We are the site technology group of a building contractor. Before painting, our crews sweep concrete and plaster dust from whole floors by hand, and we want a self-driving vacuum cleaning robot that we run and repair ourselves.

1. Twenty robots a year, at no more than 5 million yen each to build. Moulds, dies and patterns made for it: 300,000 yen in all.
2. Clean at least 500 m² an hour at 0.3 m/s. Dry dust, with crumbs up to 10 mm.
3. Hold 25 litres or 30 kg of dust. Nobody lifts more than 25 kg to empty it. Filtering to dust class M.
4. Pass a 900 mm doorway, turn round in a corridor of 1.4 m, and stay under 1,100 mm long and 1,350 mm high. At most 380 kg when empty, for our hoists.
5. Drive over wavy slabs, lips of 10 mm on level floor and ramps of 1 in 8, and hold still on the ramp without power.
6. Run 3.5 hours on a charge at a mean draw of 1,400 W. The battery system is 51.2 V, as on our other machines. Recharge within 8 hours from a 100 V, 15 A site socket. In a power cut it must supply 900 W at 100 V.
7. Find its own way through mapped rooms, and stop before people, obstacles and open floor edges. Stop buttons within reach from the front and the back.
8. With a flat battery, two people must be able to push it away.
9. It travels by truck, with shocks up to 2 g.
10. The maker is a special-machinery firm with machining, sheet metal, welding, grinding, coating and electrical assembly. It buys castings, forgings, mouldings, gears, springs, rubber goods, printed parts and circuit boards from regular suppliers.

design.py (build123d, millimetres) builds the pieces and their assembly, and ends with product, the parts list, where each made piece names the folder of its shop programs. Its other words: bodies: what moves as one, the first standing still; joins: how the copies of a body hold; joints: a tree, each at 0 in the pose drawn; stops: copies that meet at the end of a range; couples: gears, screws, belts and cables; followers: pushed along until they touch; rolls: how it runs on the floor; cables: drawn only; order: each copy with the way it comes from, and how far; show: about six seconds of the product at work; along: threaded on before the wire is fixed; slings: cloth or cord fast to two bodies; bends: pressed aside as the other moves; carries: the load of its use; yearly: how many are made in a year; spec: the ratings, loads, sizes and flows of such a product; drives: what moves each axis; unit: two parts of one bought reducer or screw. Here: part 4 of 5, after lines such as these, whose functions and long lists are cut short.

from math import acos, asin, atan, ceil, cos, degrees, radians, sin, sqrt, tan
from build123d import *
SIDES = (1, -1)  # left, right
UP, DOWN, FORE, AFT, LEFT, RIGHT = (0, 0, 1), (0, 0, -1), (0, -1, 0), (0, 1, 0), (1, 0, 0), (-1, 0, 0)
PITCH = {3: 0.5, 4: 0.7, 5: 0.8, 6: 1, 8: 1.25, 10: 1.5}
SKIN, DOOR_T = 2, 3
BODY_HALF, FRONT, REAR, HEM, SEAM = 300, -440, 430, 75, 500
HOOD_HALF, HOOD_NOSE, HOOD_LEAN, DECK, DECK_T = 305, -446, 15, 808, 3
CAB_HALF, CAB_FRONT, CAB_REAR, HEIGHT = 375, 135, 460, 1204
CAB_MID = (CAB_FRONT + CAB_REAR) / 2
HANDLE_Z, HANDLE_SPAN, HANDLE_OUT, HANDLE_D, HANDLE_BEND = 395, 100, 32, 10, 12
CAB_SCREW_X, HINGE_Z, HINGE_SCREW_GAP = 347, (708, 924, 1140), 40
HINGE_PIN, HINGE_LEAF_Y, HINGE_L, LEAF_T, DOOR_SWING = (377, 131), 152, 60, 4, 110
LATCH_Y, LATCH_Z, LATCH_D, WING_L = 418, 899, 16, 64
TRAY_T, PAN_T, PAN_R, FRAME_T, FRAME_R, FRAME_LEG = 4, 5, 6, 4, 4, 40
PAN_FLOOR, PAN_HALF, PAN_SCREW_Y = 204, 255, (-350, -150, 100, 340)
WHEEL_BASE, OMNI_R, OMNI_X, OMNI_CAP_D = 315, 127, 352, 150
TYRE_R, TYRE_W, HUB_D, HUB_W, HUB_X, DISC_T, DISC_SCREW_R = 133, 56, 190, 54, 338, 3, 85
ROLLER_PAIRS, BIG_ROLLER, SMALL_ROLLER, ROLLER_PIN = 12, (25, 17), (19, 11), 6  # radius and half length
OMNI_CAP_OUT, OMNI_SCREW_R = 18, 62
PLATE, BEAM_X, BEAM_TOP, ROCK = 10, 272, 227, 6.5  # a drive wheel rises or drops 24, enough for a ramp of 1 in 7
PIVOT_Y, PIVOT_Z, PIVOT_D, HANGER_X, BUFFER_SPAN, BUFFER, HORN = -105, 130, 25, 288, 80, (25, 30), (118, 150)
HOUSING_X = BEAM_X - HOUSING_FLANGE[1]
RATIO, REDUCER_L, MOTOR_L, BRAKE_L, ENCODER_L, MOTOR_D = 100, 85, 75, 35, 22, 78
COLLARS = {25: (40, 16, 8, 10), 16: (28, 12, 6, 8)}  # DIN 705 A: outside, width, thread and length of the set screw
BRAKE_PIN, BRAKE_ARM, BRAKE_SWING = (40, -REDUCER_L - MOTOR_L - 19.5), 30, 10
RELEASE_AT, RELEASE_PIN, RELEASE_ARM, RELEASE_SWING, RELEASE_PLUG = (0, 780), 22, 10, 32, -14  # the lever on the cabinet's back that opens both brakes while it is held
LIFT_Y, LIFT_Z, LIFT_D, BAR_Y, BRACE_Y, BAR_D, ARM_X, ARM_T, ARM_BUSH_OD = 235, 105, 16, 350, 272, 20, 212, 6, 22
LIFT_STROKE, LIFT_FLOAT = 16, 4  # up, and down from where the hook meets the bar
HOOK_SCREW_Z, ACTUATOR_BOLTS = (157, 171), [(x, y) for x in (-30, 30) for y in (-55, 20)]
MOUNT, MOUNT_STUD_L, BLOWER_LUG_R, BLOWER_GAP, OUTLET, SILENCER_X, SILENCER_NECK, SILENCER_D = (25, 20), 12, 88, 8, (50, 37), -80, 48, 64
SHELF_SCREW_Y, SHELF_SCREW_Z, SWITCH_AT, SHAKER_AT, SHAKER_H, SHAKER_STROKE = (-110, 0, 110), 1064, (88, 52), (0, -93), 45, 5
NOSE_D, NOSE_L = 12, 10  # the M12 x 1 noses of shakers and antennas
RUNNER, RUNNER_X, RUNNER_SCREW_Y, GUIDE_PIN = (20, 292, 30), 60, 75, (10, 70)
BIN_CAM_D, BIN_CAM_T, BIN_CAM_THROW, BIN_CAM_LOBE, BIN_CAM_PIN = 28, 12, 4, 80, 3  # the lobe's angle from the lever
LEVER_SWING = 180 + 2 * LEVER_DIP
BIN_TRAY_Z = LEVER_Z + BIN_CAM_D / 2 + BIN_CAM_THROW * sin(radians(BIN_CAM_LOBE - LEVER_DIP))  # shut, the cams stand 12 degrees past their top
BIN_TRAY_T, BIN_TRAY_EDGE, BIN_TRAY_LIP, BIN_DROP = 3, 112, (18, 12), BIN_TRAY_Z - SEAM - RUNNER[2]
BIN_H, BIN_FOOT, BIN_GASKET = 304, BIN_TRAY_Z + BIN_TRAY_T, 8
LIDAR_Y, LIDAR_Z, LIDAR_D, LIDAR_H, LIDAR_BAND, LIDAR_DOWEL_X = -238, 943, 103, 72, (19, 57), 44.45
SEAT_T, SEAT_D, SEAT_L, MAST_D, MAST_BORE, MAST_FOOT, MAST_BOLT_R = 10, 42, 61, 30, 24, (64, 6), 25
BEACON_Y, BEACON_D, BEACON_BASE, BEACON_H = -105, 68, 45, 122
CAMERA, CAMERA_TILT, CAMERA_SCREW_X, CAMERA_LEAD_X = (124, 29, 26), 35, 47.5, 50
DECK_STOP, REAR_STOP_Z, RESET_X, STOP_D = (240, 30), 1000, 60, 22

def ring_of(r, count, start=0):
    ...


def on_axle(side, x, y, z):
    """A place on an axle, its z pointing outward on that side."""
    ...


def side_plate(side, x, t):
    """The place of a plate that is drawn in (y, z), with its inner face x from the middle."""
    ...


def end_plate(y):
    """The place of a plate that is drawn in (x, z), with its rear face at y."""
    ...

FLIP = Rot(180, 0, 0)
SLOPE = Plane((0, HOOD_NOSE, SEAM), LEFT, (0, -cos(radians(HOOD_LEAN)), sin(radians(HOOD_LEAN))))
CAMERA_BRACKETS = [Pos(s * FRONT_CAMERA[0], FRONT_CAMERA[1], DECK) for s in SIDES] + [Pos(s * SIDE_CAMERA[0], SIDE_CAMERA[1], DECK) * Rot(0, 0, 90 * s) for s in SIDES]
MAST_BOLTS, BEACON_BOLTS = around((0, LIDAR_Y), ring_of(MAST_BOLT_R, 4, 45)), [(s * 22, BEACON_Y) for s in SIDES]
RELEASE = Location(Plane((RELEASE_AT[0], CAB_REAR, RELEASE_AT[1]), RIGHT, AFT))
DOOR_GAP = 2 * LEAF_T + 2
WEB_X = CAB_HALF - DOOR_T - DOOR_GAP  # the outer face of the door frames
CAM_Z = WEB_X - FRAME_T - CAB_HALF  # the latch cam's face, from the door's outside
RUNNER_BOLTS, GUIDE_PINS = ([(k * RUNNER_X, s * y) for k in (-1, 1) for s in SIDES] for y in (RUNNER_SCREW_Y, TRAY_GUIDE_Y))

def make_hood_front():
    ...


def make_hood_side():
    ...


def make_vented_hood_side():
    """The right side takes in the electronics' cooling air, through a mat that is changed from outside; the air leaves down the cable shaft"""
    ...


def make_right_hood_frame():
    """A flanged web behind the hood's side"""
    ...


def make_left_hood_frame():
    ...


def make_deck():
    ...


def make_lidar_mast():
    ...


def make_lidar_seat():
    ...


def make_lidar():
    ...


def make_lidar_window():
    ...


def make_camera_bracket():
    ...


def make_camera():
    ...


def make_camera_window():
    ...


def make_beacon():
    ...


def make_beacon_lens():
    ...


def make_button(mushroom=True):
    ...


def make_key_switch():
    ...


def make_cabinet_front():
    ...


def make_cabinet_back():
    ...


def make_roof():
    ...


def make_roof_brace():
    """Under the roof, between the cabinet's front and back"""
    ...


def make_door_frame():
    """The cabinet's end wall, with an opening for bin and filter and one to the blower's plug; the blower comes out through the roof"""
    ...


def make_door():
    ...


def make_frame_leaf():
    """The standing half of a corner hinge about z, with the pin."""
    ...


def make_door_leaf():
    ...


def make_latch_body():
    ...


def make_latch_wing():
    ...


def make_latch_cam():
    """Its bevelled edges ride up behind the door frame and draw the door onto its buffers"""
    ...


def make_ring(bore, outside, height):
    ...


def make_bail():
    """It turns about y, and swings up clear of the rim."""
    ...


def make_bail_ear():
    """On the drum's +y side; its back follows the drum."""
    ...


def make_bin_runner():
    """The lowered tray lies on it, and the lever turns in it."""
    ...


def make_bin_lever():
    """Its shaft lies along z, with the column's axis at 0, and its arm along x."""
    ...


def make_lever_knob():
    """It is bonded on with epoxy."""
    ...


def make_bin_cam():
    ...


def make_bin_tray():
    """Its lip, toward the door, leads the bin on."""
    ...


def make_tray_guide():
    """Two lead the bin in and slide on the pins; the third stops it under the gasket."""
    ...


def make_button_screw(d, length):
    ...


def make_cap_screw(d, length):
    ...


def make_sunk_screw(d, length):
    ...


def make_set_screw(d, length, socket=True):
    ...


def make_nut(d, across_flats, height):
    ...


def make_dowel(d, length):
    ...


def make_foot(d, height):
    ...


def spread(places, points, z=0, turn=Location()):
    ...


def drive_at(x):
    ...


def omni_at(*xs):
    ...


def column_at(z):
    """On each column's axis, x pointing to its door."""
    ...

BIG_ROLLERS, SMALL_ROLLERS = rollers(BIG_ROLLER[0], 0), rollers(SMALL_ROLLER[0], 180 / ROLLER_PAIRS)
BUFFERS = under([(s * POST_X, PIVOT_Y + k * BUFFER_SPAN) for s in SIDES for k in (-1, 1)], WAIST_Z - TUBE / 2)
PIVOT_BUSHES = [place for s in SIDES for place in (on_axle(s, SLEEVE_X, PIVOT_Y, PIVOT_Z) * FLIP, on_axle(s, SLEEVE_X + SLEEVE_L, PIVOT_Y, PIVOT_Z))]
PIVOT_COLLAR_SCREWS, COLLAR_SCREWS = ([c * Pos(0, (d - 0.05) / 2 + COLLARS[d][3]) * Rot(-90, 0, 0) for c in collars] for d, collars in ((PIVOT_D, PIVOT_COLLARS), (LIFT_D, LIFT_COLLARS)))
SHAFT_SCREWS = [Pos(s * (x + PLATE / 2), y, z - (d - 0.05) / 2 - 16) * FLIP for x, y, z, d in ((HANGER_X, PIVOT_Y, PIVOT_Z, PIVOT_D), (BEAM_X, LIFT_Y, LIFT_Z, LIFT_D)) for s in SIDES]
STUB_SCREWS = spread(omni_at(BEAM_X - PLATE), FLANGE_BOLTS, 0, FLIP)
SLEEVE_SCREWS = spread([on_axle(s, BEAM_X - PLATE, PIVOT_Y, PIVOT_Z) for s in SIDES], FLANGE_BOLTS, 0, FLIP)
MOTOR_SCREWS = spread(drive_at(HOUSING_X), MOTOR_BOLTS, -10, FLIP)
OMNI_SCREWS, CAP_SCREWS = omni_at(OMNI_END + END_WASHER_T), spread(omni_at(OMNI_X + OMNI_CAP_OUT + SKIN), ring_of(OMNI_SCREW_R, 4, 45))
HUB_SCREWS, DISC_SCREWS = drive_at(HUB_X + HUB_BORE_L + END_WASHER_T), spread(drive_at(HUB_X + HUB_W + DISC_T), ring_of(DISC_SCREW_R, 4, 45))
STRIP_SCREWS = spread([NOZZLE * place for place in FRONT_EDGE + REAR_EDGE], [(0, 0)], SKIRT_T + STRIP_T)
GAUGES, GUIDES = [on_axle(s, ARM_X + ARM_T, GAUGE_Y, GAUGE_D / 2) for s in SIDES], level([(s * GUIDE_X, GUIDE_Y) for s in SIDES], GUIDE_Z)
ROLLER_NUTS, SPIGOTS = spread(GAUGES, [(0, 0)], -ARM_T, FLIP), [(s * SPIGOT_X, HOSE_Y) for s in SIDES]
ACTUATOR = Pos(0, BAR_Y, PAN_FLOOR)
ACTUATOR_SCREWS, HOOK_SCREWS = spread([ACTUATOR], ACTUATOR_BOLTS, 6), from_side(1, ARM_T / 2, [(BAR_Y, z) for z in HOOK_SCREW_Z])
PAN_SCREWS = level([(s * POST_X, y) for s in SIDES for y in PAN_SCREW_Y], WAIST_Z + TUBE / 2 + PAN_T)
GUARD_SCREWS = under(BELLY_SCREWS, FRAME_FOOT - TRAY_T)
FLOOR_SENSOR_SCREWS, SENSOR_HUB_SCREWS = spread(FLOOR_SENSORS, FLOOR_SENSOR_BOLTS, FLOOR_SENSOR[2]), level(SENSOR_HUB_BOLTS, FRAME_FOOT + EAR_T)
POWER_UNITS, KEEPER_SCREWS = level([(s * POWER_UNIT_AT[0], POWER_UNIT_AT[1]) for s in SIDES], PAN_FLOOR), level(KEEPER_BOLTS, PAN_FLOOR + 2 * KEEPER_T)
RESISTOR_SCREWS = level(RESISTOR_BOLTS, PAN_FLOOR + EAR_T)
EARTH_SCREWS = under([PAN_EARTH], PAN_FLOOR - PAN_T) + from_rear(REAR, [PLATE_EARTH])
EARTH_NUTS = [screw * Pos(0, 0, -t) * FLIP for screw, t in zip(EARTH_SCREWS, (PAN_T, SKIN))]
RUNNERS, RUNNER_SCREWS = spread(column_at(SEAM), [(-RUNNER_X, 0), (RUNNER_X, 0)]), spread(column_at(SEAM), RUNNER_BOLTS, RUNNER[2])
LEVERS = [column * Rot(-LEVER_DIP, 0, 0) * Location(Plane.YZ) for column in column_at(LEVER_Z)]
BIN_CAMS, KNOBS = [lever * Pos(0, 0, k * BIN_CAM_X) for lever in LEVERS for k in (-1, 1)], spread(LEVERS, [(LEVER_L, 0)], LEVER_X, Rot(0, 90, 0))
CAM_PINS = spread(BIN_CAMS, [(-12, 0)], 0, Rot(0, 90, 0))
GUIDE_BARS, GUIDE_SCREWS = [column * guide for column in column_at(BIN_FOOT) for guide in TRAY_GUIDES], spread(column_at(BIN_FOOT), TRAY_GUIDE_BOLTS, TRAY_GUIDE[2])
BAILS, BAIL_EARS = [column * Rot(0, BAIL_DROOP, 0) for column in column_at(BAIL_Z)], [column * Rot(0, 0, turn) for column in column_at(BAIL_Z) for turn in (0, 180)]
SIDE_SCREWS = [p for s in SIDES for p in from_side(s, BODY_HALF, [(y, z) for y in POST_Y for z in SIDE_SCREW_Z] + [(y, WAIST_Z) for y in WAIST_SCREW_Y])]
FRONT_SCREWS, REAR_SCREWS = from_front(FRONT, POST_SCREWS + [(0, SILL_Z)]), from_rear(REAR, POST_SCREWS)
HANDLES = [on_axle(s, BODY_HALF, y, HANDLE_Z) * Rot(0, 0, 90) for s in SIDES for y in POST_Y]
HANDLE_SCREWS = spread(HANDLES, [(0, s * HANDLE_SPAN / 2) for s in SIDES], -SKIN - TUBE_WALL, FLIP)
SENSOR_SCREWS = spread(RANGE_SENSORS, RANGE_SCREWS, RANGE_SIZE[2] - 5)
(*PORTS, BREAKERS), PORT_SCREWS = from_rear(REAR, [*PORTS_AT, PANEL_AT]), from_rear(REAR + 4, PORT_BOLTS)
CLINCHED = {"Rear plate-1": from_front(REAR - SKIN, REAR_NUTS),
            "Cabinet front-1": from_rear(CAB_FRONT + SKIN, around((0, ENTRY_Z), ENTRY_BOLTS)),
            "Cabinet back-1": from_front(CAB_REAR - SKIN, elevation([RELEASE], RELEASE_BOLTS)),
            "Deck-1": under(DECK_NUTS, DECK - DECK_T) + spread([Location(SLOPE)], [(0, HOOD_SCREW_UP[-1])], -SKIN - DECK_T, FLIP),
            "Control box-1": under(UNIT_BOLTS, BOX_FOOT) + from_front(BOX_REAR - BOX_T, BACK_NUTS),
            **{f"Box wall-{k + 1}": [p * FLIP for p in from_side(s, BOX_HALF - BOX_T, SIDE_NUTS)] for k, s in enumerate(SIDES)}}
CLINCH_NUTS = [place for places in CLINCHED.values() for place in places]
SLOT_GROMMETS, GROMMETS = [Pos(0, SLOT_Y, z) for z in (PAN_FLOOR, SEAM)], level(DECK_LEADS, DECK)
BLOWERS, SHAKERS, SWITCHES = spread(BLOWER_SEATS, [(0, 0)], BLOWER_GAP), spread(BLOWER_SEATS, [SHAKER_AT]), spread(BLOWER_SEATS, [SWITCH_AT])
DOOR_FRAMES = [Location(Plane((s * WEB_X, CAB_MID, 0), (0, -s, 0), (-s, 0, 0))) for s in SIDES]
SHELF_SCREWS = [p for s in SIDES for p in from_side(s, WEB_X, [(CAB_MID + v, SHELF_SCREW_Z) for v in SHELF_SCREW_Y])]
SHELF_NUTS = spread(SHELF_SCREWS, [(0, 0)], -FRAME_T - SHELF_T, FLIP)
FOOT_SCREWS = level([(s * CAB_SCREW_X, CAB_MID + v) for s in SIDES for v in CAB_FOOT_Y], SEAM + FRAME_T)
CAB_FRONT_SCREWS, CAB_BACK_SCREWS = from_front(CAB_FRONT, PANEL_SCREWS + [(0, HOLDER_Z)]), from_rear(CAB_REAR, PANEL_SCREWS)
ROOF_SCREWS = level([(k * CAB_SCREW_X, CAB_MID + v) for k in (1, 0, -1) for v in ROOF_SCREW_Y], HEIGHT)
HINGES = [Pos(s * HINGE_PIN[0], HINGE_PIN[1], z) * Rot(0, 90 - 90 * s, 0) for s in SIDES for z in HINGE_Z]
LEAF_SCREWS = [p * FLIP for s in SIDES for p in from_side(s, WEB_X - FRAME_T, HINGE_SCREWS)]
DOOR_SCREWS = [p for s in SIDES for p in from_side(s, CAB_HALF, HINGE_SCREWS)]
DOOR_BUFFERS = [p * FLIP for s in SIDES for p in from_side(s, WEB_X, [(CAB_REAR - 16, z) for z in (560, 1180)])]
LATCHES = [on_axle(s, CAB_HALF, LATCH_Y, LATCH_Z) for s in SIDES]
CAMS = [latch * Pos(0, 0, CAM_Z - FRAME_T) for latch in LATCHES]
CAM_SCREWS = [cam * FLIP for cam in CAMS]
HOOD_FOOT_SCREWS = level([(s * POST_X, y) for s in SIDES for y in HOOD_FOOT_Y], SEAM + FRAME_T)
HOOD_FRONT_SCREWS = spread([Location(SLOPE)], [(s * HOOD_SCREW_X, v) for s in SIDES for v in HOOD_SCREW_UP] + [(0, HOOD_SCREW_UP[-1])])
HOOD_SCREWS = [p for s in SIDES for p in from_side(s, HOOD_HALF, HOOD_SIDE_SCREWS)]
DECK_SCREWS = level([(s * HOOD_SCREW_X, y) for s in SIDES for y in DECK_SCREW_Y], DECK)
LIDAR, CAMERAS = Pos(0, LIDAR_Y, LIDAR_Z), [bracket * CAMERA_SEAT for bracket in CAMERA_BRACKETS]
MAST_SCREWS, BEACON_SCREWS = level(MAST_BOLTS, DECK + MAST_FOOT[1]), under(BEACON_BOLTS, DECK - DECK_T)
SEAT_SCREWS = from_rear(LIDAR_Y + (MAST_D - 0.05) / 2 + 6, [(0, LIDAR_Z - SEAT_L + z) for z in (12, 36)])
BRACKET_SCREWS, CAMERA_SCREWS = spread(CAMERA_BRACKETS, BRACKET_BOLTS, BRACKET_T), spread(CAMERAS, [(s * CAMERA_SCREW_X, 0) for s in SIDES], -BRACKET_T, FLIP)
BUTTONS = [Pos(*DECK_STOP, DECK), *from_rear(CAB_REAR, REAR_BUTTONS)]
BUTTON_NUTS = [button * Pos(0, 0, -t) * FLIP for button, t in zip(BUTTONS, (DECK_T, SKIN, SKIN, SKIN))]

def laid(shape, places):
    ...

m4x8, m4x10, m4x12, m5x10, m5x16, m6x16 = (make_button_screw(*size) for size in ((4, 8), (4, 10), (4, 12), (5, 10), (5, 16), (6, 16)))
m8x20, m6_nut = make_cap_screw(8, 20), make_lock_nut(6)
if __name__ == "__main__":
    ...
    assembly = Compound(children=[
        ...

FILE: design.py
        *laid(make_bail_ear(), BAIL_EARS),  # Bail ear
        *laid(make_bail(), BAILS),  # Bin bail
        *laid(make_bin_runner(), RUNNERS),  # Bin runner
        *laid(make_sunk_screw(5, 35), RUNNER_SCREWS),  # Runner screw
        *laid(make_dowel(*GUIDE_PIN), spread(column_at(SEAM), GUIDE_PINS)),  # Guide pin
        *laid(make_bin_lever(), LEVERS),  # Bin lever
        *laid(make_lever_knob(), KNOBS),  # Lever knob
        *laid(make_bin_cam(), BIN_CAMS),  # Bin cam
        *laid(make_ring(1.8, BIN_CAM_PIN, 24), CAM_PINS),  # Cam pin
        *laid(make_bin_tray(), column_at(BIN_TRAY_Z)),  # Bin tray
        *laid(make_tray_guide(), GUIDE_BARS),  # Tray guide
        *laid(make_button_screw(5, 30), GUIDE_SCREWS),  # Guide screw

        *laid(make_door_frame(), DOOR_FRAMES),  # Door frame
        *laid(m6x16, SHELF_SCREWS),  # Filter plate screw
        *laid(m6_nut, SHELF_NUTS),  # Frame lock nut
        *laid(m4x8, FOOT_SCREWS),  # Door frame screw
        end_plate(CAB_FRONT + SKIN) * make_cabinet_front(),  # Cabinet front-1
        *laid(m4x8, CAB_FRONT_SCREWS),  # Cabinet front screw
        end_plate(CAB_REAR) * make_cabinet_back(),  # Cabinet back-1
        *laid(m4x8, CAB_BACK_SCREWS),  # Cabinet back screw
        Pos(0, CAB_MID, HEIGHT - SKIN) * make_roof_brace(),  # Roof brace-1
        Pos(0, CAB_MID, HEIGHT - SKIN) * make_roof(),  # Roof-1
        *laid(m4x8, ROOF_SCREWS),  # Roof screw
        *laid(make_frame_leaf(), HINGES),  # Hinge frame leaf
        *laid(make_door_leaf(), HINGES),  # Hinge door leaf
        *laid(m4x8, LEAF_SCREWS),  # Leaf screw
        *laid(make_door(), [side_plate(s, CAB_HALF - DOOR_T, DOOR_T) for s in SIDES]),  # Door
        *laid(m4x8, DOOR_SCREWS),  # Door screw
        *laid(make_foot(12, DOOR_GAP + 1), DOOR_BUFFERS),  # Door buffer
        *laid(make_latch_body(), LATCHES),  # Latch body
        *laid(make_latch_wing(), LATCHES),  # Latch wing
        *laid(make_nut(LATCH_D, 20, 4), spread(LATCHES, [(0, 0)], -DOOR_T, FLIP)),  # Latch nut
        *laid(make_latch_cam(), CAMS),  # Latch cam
        *laid(m5x10, CAM_SCREWS),  # Cam screw

        Location(Plane.YZ.offset(HOOD_HALF - SKIN)) * make_left_hood_frame(),  # Left hood frame-1
        Location(Plane.YZ.offset(SKIN - HOOD_HALF)) * make_right_hood_frame(),  # Right hood frame-1
        *laid(m5x16, HOOD_FOOT_SCREWS),  # Hood frame screw
        Pos(0, 0, DECK - DECK_T) * make_deck(),  # Deck-1
        *laid(m4x8, DECK_SCREWS),  # Deck screw
        Location(SLOPE.offset(-SKIN)) * make_hood_front(),  # Hood front-1
        *laid(m4x8, HOOD_FRONT_SCREWS),  # Hood front screw
        side_plate(1, HOOD_HALF - SKIN, SKIN) * make_hood_side(),  # Hood side-1
        side_plate(-1, HOOD_HALF - SKIN, SKIN) * make_vented_hood_side(),  # Vented hood side-1
        *laid(m4x8, HOOD_SCREWS),  # Hood side screw
        Pos(0, LIDAR_Y, DECK) * make_lidar_mast(),  # Lidar mast-1
        *laid(m4x12, MAST_SCREWS),  # Mast screw
        LIDAR * make_lidar_seat(),  # Lidar seat-1
        *laid(make_set_screw(6, 6), SEAT_SCREWS),  # Seat screw
        *laid(make_dowel(4, 12), spread([LIDAR], [(s * LIDAR_DOWEL_X, 0) for s in SIDES], -8)),  # Lidar dowel
        LIDAR * make_lidar(),  # Lidar-1
        LIDAR * Pos(0, 0, LIDAR_BAND[0]) * make_lidar_window(),  # Lidar window-1
        LIDAR * Pos(0, 0, -SEAT_T) * FLIP * make_cap_screw(6.35, 19),  # Lidar screw-1
        *laid(make_camera_bracket(), CAMERA_BRACKETS),  # Camera bracket
        *laid(m4x10, BRACKET_SCREWS),  # Bracket screw
        *laid(make_camera(), CAMERAS),  # Depth camera
        *laid(make_camera_window(), spread(CAMERAS, [(0, 0)], CAMERA[2] - 2)),  # Camera window
        *laid(m4x8, CAMERA_SCREWS),  # Camera screw
        Pos(0, BEACON_Y, DECK) * make_beacon(),  # Beacon-1
        Pos(0, BEACON_Y, DECK + BEACON_BASE) * make_beacon_lens(),  # Beacon lens-1
        *laid(m4x10, BEACON_SCREWS),  # Beacon screw
        *laid(make_button(), BUTTONS[:2]),  # Emergency stop button
        BUTTONS[2] * make_button(mushroom=False),  # Reset button-1
        BUTTONS[3] * make_key_switch(),  # Override switch-1
        *laid(make_nut(STOP_D, 27, 5), BUTTON_NUTS),  # Button nut
    ])


# Bill of materials

def made(material, finish, *names, **more):
    return {name: {"folder": name.lower().replace(" ", "_"), "material": material, "finish": finish, **more} for name in names}


def stock(standard, *names):
    return {name: {"bought": standard, **({"finish": "stainless steel"} if standard.startswith(("ISO7380", "ISO10642")) else {})} for name in names}


def bought(what, finish, material, grams, *threads, **more):
    return {"bought": what, "finish": finish, "material": material, "grams": grams, **({"threads": list(threads)} if threads else {}), **more}


def thread(d, start, end, male=False, pitch=None):
    return {"male": male, "d": d, "pitch": pitch or PITCH[d], "from": list(start), "to": list(end)}


def tapped(d, points, z0, z1):
    return [thread(d, (u, v, z0), (u, v, z1)) for u, v in points]


def leaf_threads(u):
    return [thread(4, (u, HINGE_LEAF_Y - HINGE_PIN[1], s * HINGE_SCREW_GAP / 2), (u + LEAF_T, HINGE_LEAF_Y - HINGE_PIN[1], s * HINGE_SCREW_GAP / 2)) for s in SIDES]


STEEL, STAINLESS, SHEET_ALU, BAR_ALU = "mild steel S235", "stainless steel 304", "aluminium 5052-H32", "aluminium 6061-T6"
GEARMOTOR = f"brushless servo motor 48 V 200 W 3000 rpm with planetary reducer {RATIO}:1, keyed hollow output, spring-applied brake 24 V 11 W 1 N m with its own socket and hand release, incremental encoder"
OMNI = "omni wheel 254 mm, 24 rollers, 150 kg"
LIFT = "linear actuator 24 V 500 N 10 mm/s, self-locking lead screw, with potentiometer and limit switches"
BLOWER = "brushless bypass vacuum motor with fan, 48 V 550 W 20000 rpm, 1.5 m3/min, 20 kPa, with Hall sensors and thermal cut-out"
HINGE, LATCH = f"corner hinge {HINGE_L} mm with stop at {DOOR_SWING} degrees", "quarter-turn wing latch M16 with detent"
BAIL, RAPPER = "pail bail with grip and two weld-on ears", "sealed push solenoid 24 V 12 W with return spring, stroke 6, nose M12 x 1"
BRAKE_RELEASE = "hold-to-run hand lever for two Bowden cables, with return spring and switch"
SCANNER, DEPTH_CAMERA, BEACON = "3D lidar, 16 beams, 12 V 8 W", "stereo depth camera USB 5 V 3 W", "amber LED beacon 24 V 4 W"
MOUNT_STUD, NOSE_THREAD = thread(6, (0, 0, 0), (0, 0, -MOUNT_STUD_L), male=True), thread(NOSE_D, (0, 0, 0), (0, 0, -NOSE_L), male=True, pitch=1)

# Screws in tapped holes and clinch nuts are set with medium thread lock.
PIECES = {
    **made(STEEL, "dark grey paint", "Post", "Mirrored post", "Left waist rail", "Right waist rail", "Top rail", "Cross rail", "Middle rail", "Sill", "Belly rail", "Pivot hanger", "Rear hanger",
           "Battery pan", "Belly guard", "Equipment tray", "Cabinet floor"),
    **made(STEEL, "zinc steel", "Rocking beam", "Hub washer", "Stub washer", "Battery stop", "Battery keeper", "Left hood frame", "Right hood frame", "Door frame", "Roof brace"),
    **made("steel DC01", "light grey paint", "Control box", "Box wall", "Box lid"),
    **made("steel C45", "zinc steel", "Pivot sleeve", "Axle housing", "Stub axle"),
    **made("steel C45", "blackened steel", "Pivot shaft", "Lift shaft", "Drive axle", "Seal sleeve", "Bearing spacer"),
    **made(SHEET_ALU, "polished aluminium", "Front plate", "Rear plate", "Side plate", "Hood front", "Hood side", "Vented hood side", "Deck",
           "Cabinet front", "Cabinet back", "Roof", "Door", "Camera bracket", "Hub disc"),
    **made(SHEET_ALU, "dark grey paint", "Omni cap"),
    **made(BAR_ALU, "aluminium", "Wheel hub", "Lidar mast", "Bin runner", "Tray guide"),
    **made(BAR_ALU, "black paint", "Lidar seat"),
    **made(STAINLESS, "stainless steel", "Nozzle channel", "Roller bar", "Nozzle spigot", "Nozzle arm", "Lift bar", "Lift hook", "Skirt strip", "Rear strip",
           "Filter plate", "Filter shell", "Filter shroud", "Shroud spider", "Rim", "Inlet", "Bin shell", "Bin bottom", "Bin handle", "Bin lever", "Bin tray"),
    **made("acetal (POM)", "white plastic", "Gauge roller", "Wall roller", "Bin cam"),
    **made("rubber NR", "black rubber", "Front skirt", "Rear skirt"),
    **made("foam", "black foam", "Blower gasket", "Filter gasket", "Bin gasket", "Lid gasket"),
    **made("FR4", "green", "IO board"),
    **stock("ISO7380 M3x6", "Board screw"),
    **stock("ISO7380 M4x8", "Cap screw", "Unit screw", "Lid screw", "Camera screw", "Side screw", "Front screw", "Rear screw", "Cabinet front screw", "Cabinet back screw", "Roof screw", "Deck screw",
            "Hood front screw", "Hood side screw", "Door frame screw", "Door screw", "Leaf screw", "Resistor screw", "Sensor hub screw"),
    **stock("ISO7380 M4x10", "Release screw", "Beacon screw", "Bracket screw"),
    **stock("ISO7380 M4x12", "Strip screw", "Entry screw", "Port screw", "Mast screw"),
    **stock("ISO7380 M4x16", "Outlet screw"),
    **stock("ISO7380 M4x20", "Floor sensor screw"),
    **stock("ISO7380 M5x10", "Cam screw", "Pan screw", "Guard screw", "Tray screw", "Floor screw", "Power unit screw", "Battery screw"),
    **stock("ISO7380 M5x12", "Actuator screw"),
    **stock("ISO7380 M5x16", "Hood frame screw", "Keeper screw", "Earth stud"),
    **stock("ISO7380 M5x30", "Guide screw"),
    **stock("ISO7380 M6x10", "Mount screw"),
    **stock("ISO7380 M6x12", "Hook screw"),
    **stock("ISO7380 M6x16", "Filter plate screw"),
    **stock("ISO7380 M10x25", "Hub screw with thread lock"),
    **stock("ISO10642 M8x20", "Stub end screw with thread lock"),
    **stock("ISO4762 M4x25", "Sensor screw"),
    **stock("ISO4762 M4x40", "Fan screw"),
    **stock("ISO4762 M4x45", "Cabinet fan screw", "Intake screw"),
    **stock("ISO4762 M5x16", "Handle screw"),
    **stock("ISO4762 M8x20", "Sleeve screw", "Stub screw"),
    **stock("ISO4762 M8x35", "Gearmotor screw"),
    **stock("ISO10642 M3x10", "Disc screw"),
    **stock("ISO10642 M5x35", "Runner screw"),
    **stock("ISO4026 M6x6", "Seat screw"),
    **stock("ISO4026 M6x8", "Collar screw"),
    **stock("ISO4026 M6x16", "Shaft screw"),
    **stock("ISO4026 M8x10", "Pivot collar screw"),
    **stock("ISO2338 4x12", "Lidar dowel"),
    **stock("ROD M8x200", "Tie rod"),
    **stock("ISO2338 10x70", "Guide pin"),
    **stock("ISO4032 M8", "Tie rod nut", "Roller lock nut"),
    **stock("ISO4035 M12x1", "Shaker nut", "Antenna nut"),
    **stock("ISO10511 M4", "Fan nut"),
    **stock("ISO7040 M5", "Earth nut"),
    **stock("ISO7040 M6", "Tray lock nut", "Plate lock nut", "Frame lock nut"),
    **stock("DIN315 M8", "Wing nut"),
    **stock("CLINCH M4", "Clinch nut"),
    **stock("STANDOFF M3x10", "Standoff"),
    **stock("FOOT 12x11", "Door buffer"),
    **stock("BEARING 6205", "Drive bearing outer", "Drive bearing inner"),
    **stock("BEARING 6204", "Omni bearing outer", "Omni bearing inner"),
    "Pivot bush": bought("flanged sintered bronze bush 25 x 30 x 28", "bronze", "sintered bronze", 50),
    "Arm bush": bought("flanged sintered bronze bush 16 x 22 x 15", "bronze", "sintered bronze", 24),
    "Pivot collar": bought("shaft collar DIN 705 A 25", "zinc steel", "steel", 95, thread(COLLARS[PIVOT_D][2], (0, PIVOT_D / 2, 0), (0, COLLARS[PIVOT_D][0] / 2, 0))),
    "Lift collar": bought("shaft collar DIN 705 A 16", "zinc steel", "steel", 38, thread(COLLARS[LIFT_D][2], (0, LIFT_D / 2, 0), (0, COLLARS[LIFT_D][0] / 2, 0))),
    "Beam buffer": bought("rubber buffer 25 x 30 with M6 stud", "black rubber", "rubber NR", 28, MOUNT_STUD),
    "Rubber mount": bought("rubber-metal mount 25 x 20, M6 stud and M6 hole", "black rubber", "rubber NR", 26, MOUNT_STUD, thread(6, (0, 0, MOUNT[1]), (0, 0, MOUNT[1] - 10))),
    "Lip seal": bought("shaft seal DIN 3760 32 x 45 x 7", "black rubber", "rubber NBR", 10),
    "Motor key": bought("parallel key DIN 6885 A 6 x 6 x 25", "steel", "steel C45", 7),
    "Hub key": bought("parallel key DIN 6885 A 8 x 7 x 28", "steel", "steel C45", 12),
    "Drive reducer": bought(GEARMOTOR, "aluminium", "steel", 2400),
    "Reducer output": bought(GEARMOTOR, "steel", "steel", 1000),
    "Drive motor stator": bought(GEARMOTOR, "black paint", "steel", 1700),
    "Drive motor rotor": bought(GEARMOTOR, "steel", "steel", 700),
    "Drive brake": bought(GEARMOTOR, "zinc steel", "steel", 800),
    "Brake lever": bought(GEARMOTOR, "zinc steel", "steel", 12),
    "Release base": bought(BRAKE_RELEASE, "zinc steel", "steel", 190),
    "Release lever": bought(BRAKE_RELEASE, "red paint", "aluminium", 65),
    "Drive encoder": bought(GEARMOTOR, "black plastic", "PA6", 80),
    "Tyre": bought("solid press-on tyre 266 x 56 for a rim of 190", "#55595c rubber", "rubber NR", 1900),
    "Omni wheel": bought(OMNI, "dark grey paint", "aluminium", 1300, *tapped(4, ring_of(OMNI_SCREW_R, 4, 45), OMNI_CAP_OUT, OMNI_CAP_OUT - 10)),
    "Large omni roller": bought(OMNI, "#a4a8aa plastic", "PA6", 75),
    "Small omni roller": bought(OMNI, "#a4a8aa plastic", "PA6", 45),
    "Gauge roller screw": bought("shoulder screw ISO 7379 10 x 30 M8", "stainless steel", "stainless steel", 33, thread(8, (0, 0, 0), (0, 0, -13), male=True)),
    "Wall roller screw": bought("shoulder screw ISO 7379 10 x 40 M8", "stainless steel", "stainless steel", 39, thread(8, (0, 0, 0), (0, 0, -13), male=True)),
    "Suction hose": bought("conductive polyurethane suction hose, bore 28, 820 long", "dark grey rubber", "TPU", 370),
    "Hose cuff": bought("glue-on hose cuff, bore 28", "black rubber", "TPU", 32),
    "Cuff clamp": bought("worm-drive hose clamp 40 to 60", "stainless steel", "stainless steel", 27),
    "Silencer clamp": bought("worm-drive hose clamp 40 to 60", "stainless steel", "stainless steel", 27),
    "Lift actuator": bought(LIFT, "aluminium", "aluminium", 1100),
    "Actuator rod": bought(LIFT, "stainless steel", "stainless steel", 200, *[thread(6, (-ARM_T / 2, 0, z - PAN_FLOOR), (-10, 0, z - PAN_FLOOR)) for z in HOOK_SCREW_Z]),
    "Battery": bought("lithium iron phosphate battery 51.2 V 56 Ah with protection board (BMS) on CAN, thermistor and fuse", "#27415f paint", "steel", 31000),
    "Inverter": bought("sine inverter 48 V to 100 V 1000 W", "blue paint", "aluminium", 4800),
    "Charger": bought("battery charger 100 V to 58 V 1000 W with drive lock-out contact", "black paint", "aluminium", 4200),
    "Converter": bought("DC-DC converter 48 V to 24 V 10 A with seven outputs on self-resetting electronic fuses", "aluminium", "aluminium", 600),
    "Motor driver": bought("brushless servo driver 48 V (70 V at most) 15 A peak with two-channel safe torque off (STO), encoder output and CAN", "black paint", "aluminium", 450),
    "Brake chopper": bought("brake chopper for 48 V drives, powered by their link, on at 59 V, with 32 A terminals for two drivers", "grey paint", "aluminium", 250),
    "Brake resistor": bought("brake resistor 8 ohm 200 W in aluminium case", "aluminium", "aluminium", 450),
    "Breaker panel": bought("sealed DC breaker panel 80 V with minus bar, main breaker 100 A and branch breakers 32, 32, 32, 25 and 10 A", "black plastic", "PA6 V0", 900),
    "Contactor": bought("four-pole DC contactor 48 V 40 A, coil 24 V, with precharge and mirror contact", "black plastic", "PA6 V0", 500),
    "Safety relay": bought("configurable two-channel safety relay 24 V with speed and direction monitor, STO and brake outputs and contactor monitoring", "yellow plastic", "PA6 V0", 600),
    "Blower controller": bought("two-channel brushless controller 48 V 2 x 15 A with soft start and enable input", "black paint", "aluminium", 550),
    "Computer": bought("industrial computer 24 V 45 W, passively cooled", "dark grey paint", "aluminium", 2100),
    "Router": bought("wireless router 24 V 5 W with two antenna sockets", "light grey paint", "aluminium", 300),
    "Lidar interface": bought("lidar interface box that joins 12 V and Ethernet in the sensor's lead", "black plastic", "ABS", 120),
    "Antenna": bought("puck antenna 2.4 and 5 GHz, nose M12 x 1", "black plastic", "ASA", 35, NOSE_THREAD),
    "Sensor hub": bought("sensor hub, 12 ports, 24 V, IP67, with two-channel trip outputs for three zones", "black plastic", "PA6", 350),
    "Inertial sensor": bought("inertial sensor (IMU) USB 5 V", "orange paint", "aluminium", 40),
    "Cable entry": bought("split cable entry frame for 18 leads with plugs, IP54", "black plastic", "PA6", 110),
    "Slot grommet": bought("edge grommet for a slot 420 x 24", "black rubber", "rubber EPDM", 25),
    "Plate grommet": bought("edge grommet for a slot 120 x 24", "black rubber", "rubber EPDM", 8),
    "Grommet": bought("slit grommet for a hole of 22 in sheet of 3", "black rubber", "rubber EPDM", 4),
    "Cable holder": bought("stand-off cable tie bar 110, tapped M4", "black plastic", "PA6", 12, thread(4, (0, 0, 0), (0, 0, 10))),
    "Cooling fan": bought("axial fan 120 x 25, 24 V 3 W, 100 m3/h", "black plastic", "PBT-GF30", 160),
    "Fan filter": bought("fan guard 120 with snap-in filter mat", "black plastic", "ABS", 50),
    "Floor sensor": bought("optical floor-edge sensor 24 V 1 W, range 600", "black plastic", "PA6", 30),
    "Handle": bought("bow handle 100 mm, tapped M5", "chrome", "stainless steel", 92, *tapped(5, [(0, s * HANDLE_SPAN / 2) for s in SIDES], 0, 12)),
    "Range sensor": bought("time-of-flight range sensor 24 V 1 W", "#1f2a30 plastic", "PA6", 70),
    "Emergency socket": bought("panel socket 100 V 15 A with flap and built-in earth-leakage breaker", "grey plastic", "PA6 V0", 160),
    "Isolator switch": bought("battery isolator switch 60 V 100 A", "red plastic", "PA6 V0", 190),
    "Charging inlet": bought("panel inlet 100 V 15 A with flap and fuse", "blue plastic", "PA6 V0", 110),
    "Elbow": bought("weld-on tube bend 28 x 1.5, 90 degrees, radius 57, legs 25", "stainless steel", STAINLESS, 140),
    "Bin bail": bought(BAIL, "stainless steel", STAINLESS, 160),
    "Bail ear": bought(BAIL, "stainless steel", STAINLESS, 35),
    "Lever knob": bought("ball knob 25 with plain bore for a rod of 10", "red plastic", "bakelite", 9),
    "Cam pin": bought("spring pin ISO 8752 3 x 24", "stainless steel", "stainless steel", 1),
    "Filter cartridge": bought("pleated antistatic filter cartridge 140 x 160 with flange, 0.53 m2, class M", "white plastic", "PET", 750),
    "Sealing washer": bought("sealing washer 8 x 25 x 3", "black rubber", "rubber EPDM", 2),
    "Blower": bought(BLOWER, "zinc steel", "steel", 2000),
    "Blower impeller": bought(BLOWER, "aluminium", "steel", 600),
    "Silencer": bought("push-on exhaust silencer, bore 42", "black plastic", "PP", 250),
    "Filter shaker": bought(RAPPER, "zinc steel", "steel", 210, NOSE_THREAD),
    "Shaker plunger": bought(RAPPER, "stainless steel", "steel", 40),
    "Vacuum switch": bought("vacuum switch 24 V with two set points, M6 port", "black plastic", "brass", 70, MOUNT_STUD),
    "Hinge frame leaf": bought(HINGE, "chrome", "stainless steel", 90, *leaf_threads(WEB_X - HINGE_PIN[0])),
    "Hinge door leaf": bought(HINGE, "chrome", "stainless steel", 58, *leaf_threads(CAB_HALF - DOOR_T - HINGE_PIN[0] - LEAF_T)),
    "Latch body": bought(LATCH, "chrome", "zinc", 20, thread(LATCH_D, (0, 0, 0), (0, 0, -11.8), male=True, pitch=1)),
    "Latch wing": bought(LATCH, "chrome", "zinc", 58, thread(5, (0, 0, CAM_Z - FRAME_T + 0.3), (0, 0, CAM_Z + 9))),
    "Latch cam": bought("cam for quarter-turn latch, 30 long, bevelled", "zinc steel", "steel", 18),
    "Latch nut": bought("panel nut M16 x 1", "zinc steel", "steel", 5, thread(LATCH_D, (0, 0, 0), (0, 0, 4), pitch=1)),
    "Lidar": bought(SCANNER, "aluminium", "aluminium", 780, thread(6.35, (0, 0, 0), (0, 0, 11), pitch=1.27)),
    "Lidar window": bought(SCANNER, "#123f8c plastic", "PC", 50),
    "Lidar screw": bought("socket cap screw 1/4-20 UNC x 3/4", "stainless steel", "stainless steel", 7, thread(6.35, (0, 0, 0), (0, 0, -19), male=True, pitch=1.27)),
    "Depth camera": bought(DEPTH_CAMERA, "aluminium", "aluminium", 105, *tapped(4, [(s * CAMERA_SCREW_X, 0) for s in SIDES], 0, 8)),
    "Camera window": bought(DEPTH_CAMERA, "black plastic", "glass", 12),
    "Beacon": bought(BEACON, "chrome", "ABS", 140, *tapped(4, [(x, 0) for x, _ in BEACON_BOLTS], 0, 10)),
    "Beacon lens": bought(BEACON, "#f57a12 plastic", "PC", 50),
    "Emergency stop button": bought("emergency stop button 22 mm, two break contacts", "red plastic", "PA6", 40, thread(STOP_D, (0, 0, 0), (0, 0, -16), male=True, pitch=1)),
    "Reset button": bought("push button 22 mm, one make contact", "blue plastic", "PA6", 30, thread(STOP_D, (0, 0, 0), (0, 0, -16), male=True, pitch=1)),
    "Override switch": bought("key switch 22 mm with spring return, two make contacts", "black plastic", "PA6", 50, thread(STOP_D, (0, 0, 0), (0, 0, -16), male=True, pitch=1)),
    "Button nut": bought("panel nut M22 x 1", "black plastic", "PA6", 2, thread(STOP_D, (0, 0, 0), (0, 0, 5), pitch=1)),
}


# Bodies, joins and joints

def nth(k, *names, each=1):
    """The copies of these pieces in the k-th set (from 0), where each set has that many."""
    return [f"{name}-{k * each + n + 1}" for name in names for n in range(each)]


def every(count, *names):
    return nth(0, *names, each=count)


def joined(kind, a, *others):
    return [[a, other, kind] for other in others]


def hinge(name, on, place, axis=None, **more):
    return {"name": name, "type": "hinge", "on": on, "moves": name, "at": list(place.position), "axis": list(axis or place.z_axis.direction), **more}


def slide(name, on, place, axis, **more):
    return hinge(name, on, place, axis, **more) | {"type": "slide"}


HANDS, OMNIS = ("left", "right"), ("left front omni wheel", "left rear omni wheel", "right front omni wheel", "right rear omni wheel")
BODIES, JOINS, JOINTS, STOPS_AT = {"frame": []}, [], [], []
SIDE_POSTS = (("Post-1", "Mirrored post-1"), ("Mirrored post-2", "Post-2"))
WAIST_RAILS = ("Left waist rail-1", "Right waist rail-1")

for k, (hand, s) in enumerate(zip(HANDS, SIDES)):
    one = {name: f"{name}-{k + 1}" for name in PIECES}
    front_post, rear_post = SIDE_POSTS[k]
    JOINS += joined("weld", front_post, WAIST_RAILS[k], one["Top rail"], "Sill-1", "Cross rail-2")  # MAG
    JOINS += joined("weld", rear_post, WAIST_RAILS[k], one["Top rail"], one["Rear hanger"], "Cross rail-1", "Cross rail-3")
    JOINS += joined("weld", WAIST_RAILS[k], one["Pivot hanger"], one["Rear hanger"]) + [[one["Top rail"], "Middle rail-1", "weld"], [one["Rear hanger"], "Belly rail-1", "weld"]]

    BODIES[f"{hand} beam"] = (nth(k, "Rocking beam", "Pivot sleeve", "Axle housing", "Lip seal", "Drive reducer", "Drive motor stator", "Drive brake", "Drive encoder")
                              + nth(k, "Pivot bush", "Drive bearing outer", each=2) + nth(k, "Sleeve screw", "Gearmotor screw", each=4)
                              + nth(2 * k, "Stub axle", "Bearing spacer", "Stub washer", "Stub end screw with thread lock") + nth(2 * k, "Omni bearing inner", each=2) + nth(2 * k, "Stub screw", each=4))
    BODIES[f"{hand} wheel"] = (nth(k, "Drive axle", "Motor key", "Hub key", "Reducer output", "Seal sleeve", "Wheel hub", "Tyre", "Hub washer", "Hub screw with thread lock", "Hub disc")
                               + nth(k, "Drive bearing inner", each=2) + nth(k, "Disc screw", each=4))
    BODIES[f"{hand} motor rotor"] = nth(k, "Drive motor rotor")
    JOINS += joined("press", one["Pivot sleeve"], *nth(k, "Pivot bush", each=2)) + joined("press", one["Axle housing"], one["Lip seal"])
    JOINS += joined("press", one["Drive axle"], *nth(k, "Drive bearing inner", each=2)) + joined("glue", one["Wheel hub"], one["Tyre"])
    JOINTS += [hinge(f"{hand} beam", "frame", on_axle(s, BEAM_X, PIVOT_Y, PIVOT_Z), LEFT, range=[-ROCK, ROCK], holds_by="load"),  # the floor sets it, by its two wheels
               hinge(f"{hand} wheel", f"{hand} beam", drive_at(HUB_X)[k], LEFT), hinge(f"{hand} motor rotor", f"{hand} beam", drive_at(HOUSING_X - REDUCER_L)[k], LEFT)]
    STOPS_AT += [{"joint": f"{hand} beam", "at": angle, "between": [one["Rocking beam"], WAIST_RAILS[k]]} for angle in (-ROCK, ROCK)]
    BODIES[f"{hand} brake lever"], pin = [one["Brake lever"]], drive_at(HOUSING_X)[k] * Pos(0, *BRAKE_PIN)
    JOINTS += [hinge(f"{hand} brake lever", f"{hand} beam", pin, -pin.x_axis.direction, range=[0, BRAKE_SWING])]

    JOINS += joined("weld", "Nozzle channel-1", one["Nozzle spigot"], one["Nozzle arm"]) + joined("weld", one["Nozzle arm"], "Roller bar-1", *every(2, "Lift bar"))  # TIG
    JOINS += [[one["Nozzle arm"], one["Arm bush"], "press"], [one["Silencer"], one["Silencer clamp"], "clamp"]]
    JOINS += [[one["Blower"], one["Silencer"], "press"]]  # cuffs and silencers are pushed on, and squeezed tight by their bands
    for n, pipe in ((k + 1, one["Nozzle spigot"]), (k + 3, one["Elbow"])):
        JOINS += [[f"Hose cuff-{n}", pipe, "press"], [f"Hose cuff-{n}", f"Cuff clamp-{n}", "clamp"], [one["Suction hose"], f"Hose cuff-{n}", "glue"]]
    for name, place in (("Gauge roller", GAUGES[k]), ("Wall roller", GUIDES[k])):
        BODIES[f"{hand} {name.lower()}"] = [one[name]]

    JOINS += joined("weld", one["Filter shell"], "Filter plate-1", one["Rim"], one["Inlet"]) + joined("weld", one["Inlet"], one["Elbow"])  # TIG
    JOINS += joined("weld", one["Filter shroud"], one["Shroud spider"]) + joined("weld", "Control box-1", one["Box wall"])  # TIG
    JOINS += joined("weld", one["Bin shell"], one["Bin bottom"], f"Rim-{k + 3}", one["Bin handle"], *nth(k, "Bail ear", each=2))
    JOINS += joined("glue", one["Rim"], one["Bin gasket"]) + joined("glue", "Filter plate-1", one["Blower gasket"], one["Filter gasket"])
    JOINS += joined("glue", one["Door frame"], *nth(k, "Door buffer", each=2)) + joined("glue", one["Bin lever"], one["Lever knob"]) + joined("press", one["Bin lever"], *nth(k, "Cam pin", each=2))
    for n in (2 * k, 2 * k + 1):
        JOINS += joined("press", f"Bin runner-{n + 1}", *nth(n, "Guide pin", each=2)) + [[*nth(n, "Bin cam", "Cam pin"), "press"]]
    BODIES[f"{hand} impeller"], BODIES[f"{hand} shaker"], BODIES[f"{hand} bail"] = nth(k, "Blower impeller"), nth(k, "Shaker plunger"), nth(k, "Bin bail")
    BODIES[f"{hand} bin lever"] = nth(k, "Bin lever", "Lever knob") + nth(k, "Bin cam", "Cam pin", each=2)
    BODIES[f"{hand} bin tray"] = nth(k, "Bin tray") + nth(k, "Tray guide", each=3) + nth(k, "Guide screw", each=6)
    BODIES[f"{hand} bin"] = nth(k, "Bin shell", "Bin bottom", "Bin handle") + nth(k, "Bail ear", each=2) + [f"Rim-{k + 3}"]
    BODIES[f"{hand} door"] = nth(k, "Door", "Latch body", "Latch nut") + nth(k, "Hinge door leaf", each=3) + nth(k, "Door screw", each=6)
    BODIES[f"{hand} latch"] = nth(k, "Latch wing", "Latch cam", "Cam screw")
    unlatched = {f"{hand} latch": 90}
    opened = {**unlatched, f"{hand} door": DOOR_SWING}
    JOINTS += [hinge(f"{hand} impeller", "frame", BLOWERS[k]),
               hinge(f"{hand} door", "frame", HINGES[3 * k], (0, 0, -s), range=[0, DOOR_SWING], after=unlatched, holds_by="hand"),
               hinge(f"{hand} latch", f"{hand} door", LATCHES[k], range=[0, 90], holds_by=nth(k, "Latch body", "Latch wing"))]
    JOINTS += [slide(f"{hand} shaker", "frame", SHAKERS[k], DOWN, range=[0, SHAKER_STROKE]),
               hinge(f"{hand} bin lever", "frame", LEVERS[k], range=[0, LEVER_SWING], after=opened),
               slide(f"{hand} bin tray", "frame", column_at(BIN_TRAY_Z)[k], UP, range=[-BIN_DROP, 0.1], lifts_off=True),
               slide(f"{hand} bin", f"{hand} bin tray", column_at(BIN_FOOT)[k], (s, 0, 0), range=[0, 700], after={**opened, f"{hand} bin lever": LEVER_SWING}, loose=True),
               hinge(f"{hand} bail", f"{hand} bin", BAILS[k], -BAILS[k].y_axis.direction, slack=True)]
    STOPS_AT += [{"joint": f"{hand} bin lever", "at": angle, "between": nth(k, "Lever knob", "Door frame")} for angle in (0, LEVER_SWING)]
    STOPS_AT += [{"joint": f"{hand} shaker", "at": SHAKER_STROKE, "between": nth(k, "Shaker plunger", "Filter cartridge")}]

for k, name in enumerate(OMNIS):
    BODIES[name] = nth(k, "Omni wheel", "Omni cap") + nth(k, "Omni bearing outer", each=2) + nth(k, "Cap screw", each=4)
    JOINS += joined("press", f"Omni wheel-{k + 1}", *nth(k, "Omni bearing outer", each=2))
    JOINTS += [hinge(name, "frame" if k % 2 else f"{HANDS[k // 2]} beam", omni_at(OMNI_X)[k], LEFT)]
    for piece, places in (("Large omni roller", BIG_ROLLERS), ("Small omni roller", SMALL_ROLLERS)):
        for n in range(k * ROLLER_PAIRS, (k + 1) * ROLLER_PAIRS):
            BODIES[f"{piece.lower()} {n + 1}"] = nth(n, piece)
            JOINTS += [hinge(f"{piece.lower()} {n + 1}", name, places[n])]

BODIES["nozzle"] = (every(1, "Nozzle channel", "Roller bar", "Front skirt", "Rear skirt", "Skirt strip", "Rear strip") + every(len(STRIP_SCREWS), "Strip screw")
                    + every(2, "Nozzle spigot", "Nozzle arm", "Lift bar", "Arm bush", "Gauge roller screw", "Roller lock nut", "Wall roller screw", "Hose cuff", "Cuff clamp"))
BODIES["nozzle lift"] = every(1, "Actuator rod", "Lift hook") + every(2, "Hook screw")
JOINTS += [slide("nozzle lift", "frame", ACTUATOR, UP, range=[-LIFT_FLOAT, LIFT_STROKE]),
           hinge("nozzle", "frame", on_axle(1, 0, LIFT_Y, LIFT_Z), range=[0, 8])]  # on a level floor; in a hollow it drops 2 degrees further
JOINTS += [hinge(f"{hand} {name}", "nozzle", place) for name, places in (("gauge roller", GAUGES), ("wall roller", GUIDES)) for hand, place in zip(HANDS, places)]
BODIES["brake release"] = ["Release lever-1"]
JOINTS += [hinge("brake release", "frame", RELEASE * Pos(0, 0, RELEASE_PIN), RIGHT, range=[0, RELEASE_SWING], holds_by="hand")]
NUTS_OF = {sheet: [n for n, place in enumerate(CLINCH_NUTS) if any(place is own for own in places)] for sheet, places in CLINCHED.items()}
JOINS += [[sheet, f"Clinch nut-{n + 1}", "press"] for sheet, numbers in NUTS_OF.items() for n in numbers]
JOINS += joined("snap", "Deck-1", *every(len(GROMMETS), "Grommet"))
JOINS += joined("press", "Control box-1", *every(4, "Standoff")) + joined("press", "Lidar seat-1", *every(2, "Lidar dowel")) + joined("glue", "Box lid-1", "Lid gasket-1")
JOINS += [["Battery pan-1", "Slot grommet-1", "glue"], ["Equipment tray-1", "Slot grommet-2", "glue"], ["Filter plate-1", "Plate grommet-1", "glue"], ["Cabinet floor-1", "Plate grommet-2", "glue"]]


# Order of assembly

def put(copies, way=None, travel=None, **more):
    return [{"put": [copies] if isinstance(copies, str) else copies, **({"from": list(way), "travel": travel} if way is not None else {}), **more}]


def in_turn(copies, way, travel):
    return [step for copy in copies for step in put(copy, way, travel)]


def group(name, *steps):
    return [{"group": name, "steps": [step for some in steps for step in some]}]


def along(name, places, k=0, of=1, travel=30, pick=None):
    """Steps that bring the k-th of so many shares of these copies in along their own z."""
    each, ways = len(places) // of, {}
    for n in pick or range(k * each, (k + 1) * each):
        ways.setdefault(tuple(round(v, 4) + 0.0 for v in places[n].z_axis.direction), []).append(f"{name}-{n + 1}")
    return [step for way, copies in ways.items() for step in put(copies, way, travel)]


def sideways(name, each, outward):
    """Steps for upright screws under a flange, which come in from the side."""
    return [step for k, s in enumerate(SIDES) for step in put(nth(k, name, each=each), path=[[0, 0, 45], [s * outward, 0, 0]])]


def frame_side(k):
    front_post, rear_post = SIDE_POSTS[k]
    return group(f"{HANDS[k]} frame side", put(front_post), put([WAIST_RAILS[k], f"Top rail-{k + 1}"], AFT, 50), put(rear_post, AFT, 50), put(nth(k, "Pivot hanger", "Rear hanger"), DOWN, 200))


def stub(k, inward):
    return put(nth(k, "Stub axle"), inward, 110) + along("Stub screw", STUB_SCREWS, k, 4)


def beam(k):
    hand, outward, inward = HANDS[k], (SIDES[k], 0, 0), (-SIDES[k], 0, 0)
    return (group(f"{hand} sleeve", put(nth(k, "Pivot sleeve")), along("Pivot bush", PIVOT_BUSHES, k, 2))
            + group(f"{hand} axle", put(nth(k, "Drive axle")), put(nth(2 * k, "Drive bearing inner", "Drive bearing outer"), inward, 60),
                    put(nth(2 * k + 1, "Drive bearing inner", "Drive bearing outer"), outward, 80), put(nth(k, "Motor key"), (0, 0, -SIDES[k]), 20))
            + group(f"{hand} housing", put(nth(k, "Axle housing")), put(f"@{hand} axle", inward, 130), put(nth(k, "Lip seal"), outward, 60))
            + group(f"{hand} beam", put(nth(k, "Rocking beam")), put(f"@{hand} sleeve", inward, 30), along("Sleeve screw", SLEEVE_SCREWS, k, 2), stub(2 * k, inward), put(f"@{hand} housing", inward, 120),
                    put(nth(k, "Drive reducer", "Reducer output", "Drive motor stator", "Drive motor rotor", "Drive brake", "Brake lever", "Drive encoder"), inward, 45), along("Gearmotor screw", MOTOR_SCREWS, k, 2, 40)))


def drive_wheel(k):
    outward = (SIDES[k], 0, 0)
    return (group(f"{HANDS[k]} wheel", put(nth(k, "Wheel hub")), put(nth(k, "Tyre"), outward, 60)) + put(nth(k, "Seal sleeve"), outward, 60) + put(nth(k, "Hub key"), (0, 0, -SIDES[k]), 20)
            + put(f"@{HANDS[k]} wheel", outward, 60) + put(nth(k, "Hub washer"), outward, 30) + along("Hub screw with thread lock", HUB_SCREWS, k, 2, 40) + put(nth(k, "Hub disc"), outward, 20) + along("Disc screw", DISC_SCREWS, k, 2))


def omni_wheel(k):
    outward, inward = (SIDES[k // 2], 0, 0), (-SIDES[k // 2], 0, 0)
    return (group(OMNIS[k], put(nth(k, "Omni wheel") + nth(k, "Large omni roller", "Small omni roller", each=ROLLER_PAIRS)), put(nth(2 * k, "Omni bearing inner", "Omni bearing outer"), inward, 30),
                  put(nth(k, "Bearing spacer"), outward, 50), put(nth(2 * k + 1, "Omni bearing inner", "Omni bearing outer"), outward, 40))
            + put(f"@{OMNIS[k]}", outward, 60) + put(nth(k, "Stub washer"), outward, 30) + along("Stub end screw with thread lock", OMNI_SCREWS, k, 4, 40) + put(nth(k, "Omni cap"), outward, 20) + along("Cap screw", CAP_SCREWS, k, 4))


def filter_housing(k):
    return group(f"{HANDS[k]} filter housing", put(nth(k, "Filter shell")), put(nth(k, "Rim"), DOWN, 20), put(nth(k, "Inlet"), AFT, 100), put(nth(k, "Elbow"), AFT, 30))


def clinch(sheet):
    return along("Clinch nut", CLINCH_NUTS, travel=10, pick=NUTS_OF[sheet])


def earth_stud(k):
    return along("Earth stud", EARTH_SCREWS, k, 2, 20) + along("Earth nut", EARTH_NUTS, k, 2, 20)


def blower(k):
    return (group(f"{HANDS[k]} silencer", put(nth(k, "Silencer")), put(nth(k, "Silencer clamp"), FORE, 20))
            + group(f"{HANDS[k]} blower", put(nth(k, "Blower", "Blower impeller")), put(f"@{HANDS[k]} silencer", AFT, 30)) + put(f"@{HANDS[k]} blower", UP, 50))


def dust_bin(k):
    hand, s = HANDS[k], SIDES[k]
    outward, inward, arm = (s, 0, 0), (-s, 0, 0), LEVERS[k].x_axis.direction
    return (group(f"{hand} lifter", put(nth(k, "Bin lever")), put(nth(k, "Lever knob"), arm, 20), put(nth(2 * k + 1, "Bin cam"), inward, 180), put(nth(2 * k + 1, "Cam pin"), -arm, 30),
                  put(nth(k, "Bin runner", each=2), inward, 170), put(nth(2 * k, "Bin cam"), inward, 30), put(nth(2 * k, "Cam pin"), -arm, 30), put(nth(k, "Guide pin", each=4), UP, 40))
            + put(f"@{hand} lifter", path=[[0, 0, 8], [-30 * s, 0, 0], [0, 330, 0]]) + along("Runner screw", RUNNER_SCREWS, k, 2, 45)
            + group(f"{hand} bin tray", put(nth(k, "Bin tray")), put(nth(k, "Tray guide", each=3), UP, 20), along("Guide screw", GUIDE_SCREWS, k, 2, 40))
            + put(f"@{hand} bin tray", path=[[0, 0, 40], [0, 330, 0]])
            + group(f"{hand} shroud", put(nth(k, "Filter shroud")), put(nth(k, "Shroud spider"), DOWN, 20))
            + [step for copy in (*nth(k, "Filter cartridge", "Sealing washer"), f"@{hand} shroud", *nth(k, "Wing nut"))
               for step in put(copy, path=[[0, 0, -200], [340 * s, 0, 0]])]  # through the door's opening, as in service
            + group(f"{hand} bin", put(nth(k, "Bin shell")), put(nth(k, "Bail ear", each=2) + nth(k, "Bin bail"), UP, 110), put(nth(k, "Bin bottom"), DOWN, 20), put(f"Rim-{k + 3}", UP, 20), put(nth(k, "Bin handle"), outward, 20))
            + put(f"@{hand} bin", outward, 340))


def door_frame(k):
    outward = (SIDES[k], 0, 0)
    return group(f"{HANDS[k]} door frame", put(nth(k, "Door frame")), *[put(nth(n, "Hinge frame leaf", "Hinge door leaf"), outward, 20) for n in range(3 * k, 3 * k + 3)],
                 along("Leaf screw", LEAF_SCREWS, k, 2, 40), put(nth(k, "Door buffer", each=2), outward, 20))


def door(k):
    outward, inward = (SIDES[k], 0, 0), (-SIDES[k], 0, 0)
    return (group(f"{HANDS[k]} door", put(nth(k, "Door")), put(nth(k, "Latch body", "Latch wing"), outward, 25), put(nth(k, "Latch nut"), inward, 20))
            + put(f"@{HANDS[k]} door", outward, 40) + along("Door screw", DOOR_SCREWS, k, 2)
            + put(nth(k, "Latch cam"), path=[[-34 * SIDES[k], 0, 0], [0, 90, 0]]) + put(nth(k, "Cam screw"), path=[[-40 * SIDES[k], 0, 0], [0, 90, 0]]))


def camera(k):
    return (group(f"camera {k + 1}", put(nth(k, "Camera bracket")), put(nth(k, "Depth camera", "Camera window"), CAMERAS[k].z_axis.direction, 30), along("Camera screw", CAMERA_SCREWS, k, 4))
            + put(f"@camera {k + 1}", UP, 30) + along("Bracket screw", BRACKET_SCREWS, k, 4))


def each(steps, count=2):
    return [step for k in range(count) for step in steps(k)]


ORDER = [
    *each(frame_side), *put("@left frame side"), *put(every(3, "Cross rail") + every(1, "Middle rail", "Sill", "Belly rail"), RIGHT, 50), *put("@right frame side", RIGHT, 50),
    *along("Beam buffer", BUFFERS), *stub(1, RIGHT), *stub(3, LEFT),
    *put("Battery pan-1", path=[[0, 0, 112], [620, 0, 0]]), *along("Pan screw", PAN_SCREWS), *put("Slot grommet-1", UP, 20), *earth_stud(0),
    *in_turn(every(1, "Battery stop", "Battery keeper"), UP, 20), *along("Keeper screw", KEEPER_SCREWS), *put("Brake resistor-1", UP, 300), *along("Resistor screw", RESISTOR_SCREWS, travel=50),
    *each(beam), *put(["@left beam", "@right beam"], DOWN, 160), *put(every(2, "Pivot collar"), DOWN, 80), *put("Pivot shaft-1", LEFT, 610),
    *group("rear plate", put("Rear plate-1"), clinch("Rear plate-1"), earth_stud(1),
           put(every(1, "Emergency socket", "Isolator switch", "Charging inlet", "Breaker panel") + ["Range sensor-3", "Floor sensor-6", "Floor sensor-7"], AFT, 60),
           along("Port screw", PORT_SCREWS), along("Sensor screw", SENSOR_SCREWS, pick=(4, 5)), along("Floor sensor screw", FLOOR_SENSOR_SCREWS, pick=range(10, 14))),
    *put("@rear plate", AFT, 60), *along("Rear screw", REAR_SCREWS),
    *group("nozzle", put("Nozzle channel-1"), put(every(2, "Nozzle spigot", "Nozzle arm"), UP, 30), put("Roller bar-1", UP, 70), put(every(2, "Lift bar"), LEFT, 460),
           put("Arm bush-1", LEFT, 20), put("Arm bush-2", RIGHT, 20), in_turn(["Front skirt-1", "Skirt strip-1"], DOWN, 35), in_turn(["Rear skirt-1", "Rear strip-1"], AFT, 50),
           along("Strip screw", STRIP_SCREWS, travel=15), along("Gauge roller", GAUGES, travel=40), along("Gauge roller screw", GAUGES, travel=50), along("Roller lock nut", ROLLER_NUTS, travel=15),
           along("Wall roller", GUIDES), along("Wall roller screw", GUIDES, travel=60)),
    *put("@nozzle", DOWN, 140), *put(every(2, "Lift collar"), DOWN, 60), *put("Lift shaft-1", LEFT, 600), *along("Shaft screw", SHAFT_SCREWS),
    *along("Pivot collar screw", PIVOT_COLLAR_SCREWS), *along("Collar screw", COLLAR_SCREWS),
    *group("lift", put(every(1, "Lift actuator", "Actuator rod")), put("Lift hook-1", LEFT, 30), along("Hook screw", HOOK_SCREWS)),
    *put("@lift", path=[[0, -26, 0], [0, 0, 430]]), *along("Actuator screw", ACTUATOR_SCREWS),
    *group("guard", put("Belly guard-1"), put(every(5, "Floor sensor"), DOWN, 20), along("Floor sensor screw", FLOOR_SENSOR_SCREWS, pick=range(10)),
           put("Sensor hub-1", UP, 20), along("Sensor hub screw", SENSOR_HUB_SCREWS)),
    *put("@guard", DOWN, 80), *along("Guard screw", GUARD_SCREWS),
    *put("Side plate-1", LEFT, 90), *put("Side plate-2", RIGHT, 90), *along("Side screw", SIDE_SCREWS), *along("Handle", HANDLES), *along("Handle screw", HANDLE_SCREWS, travel=60),
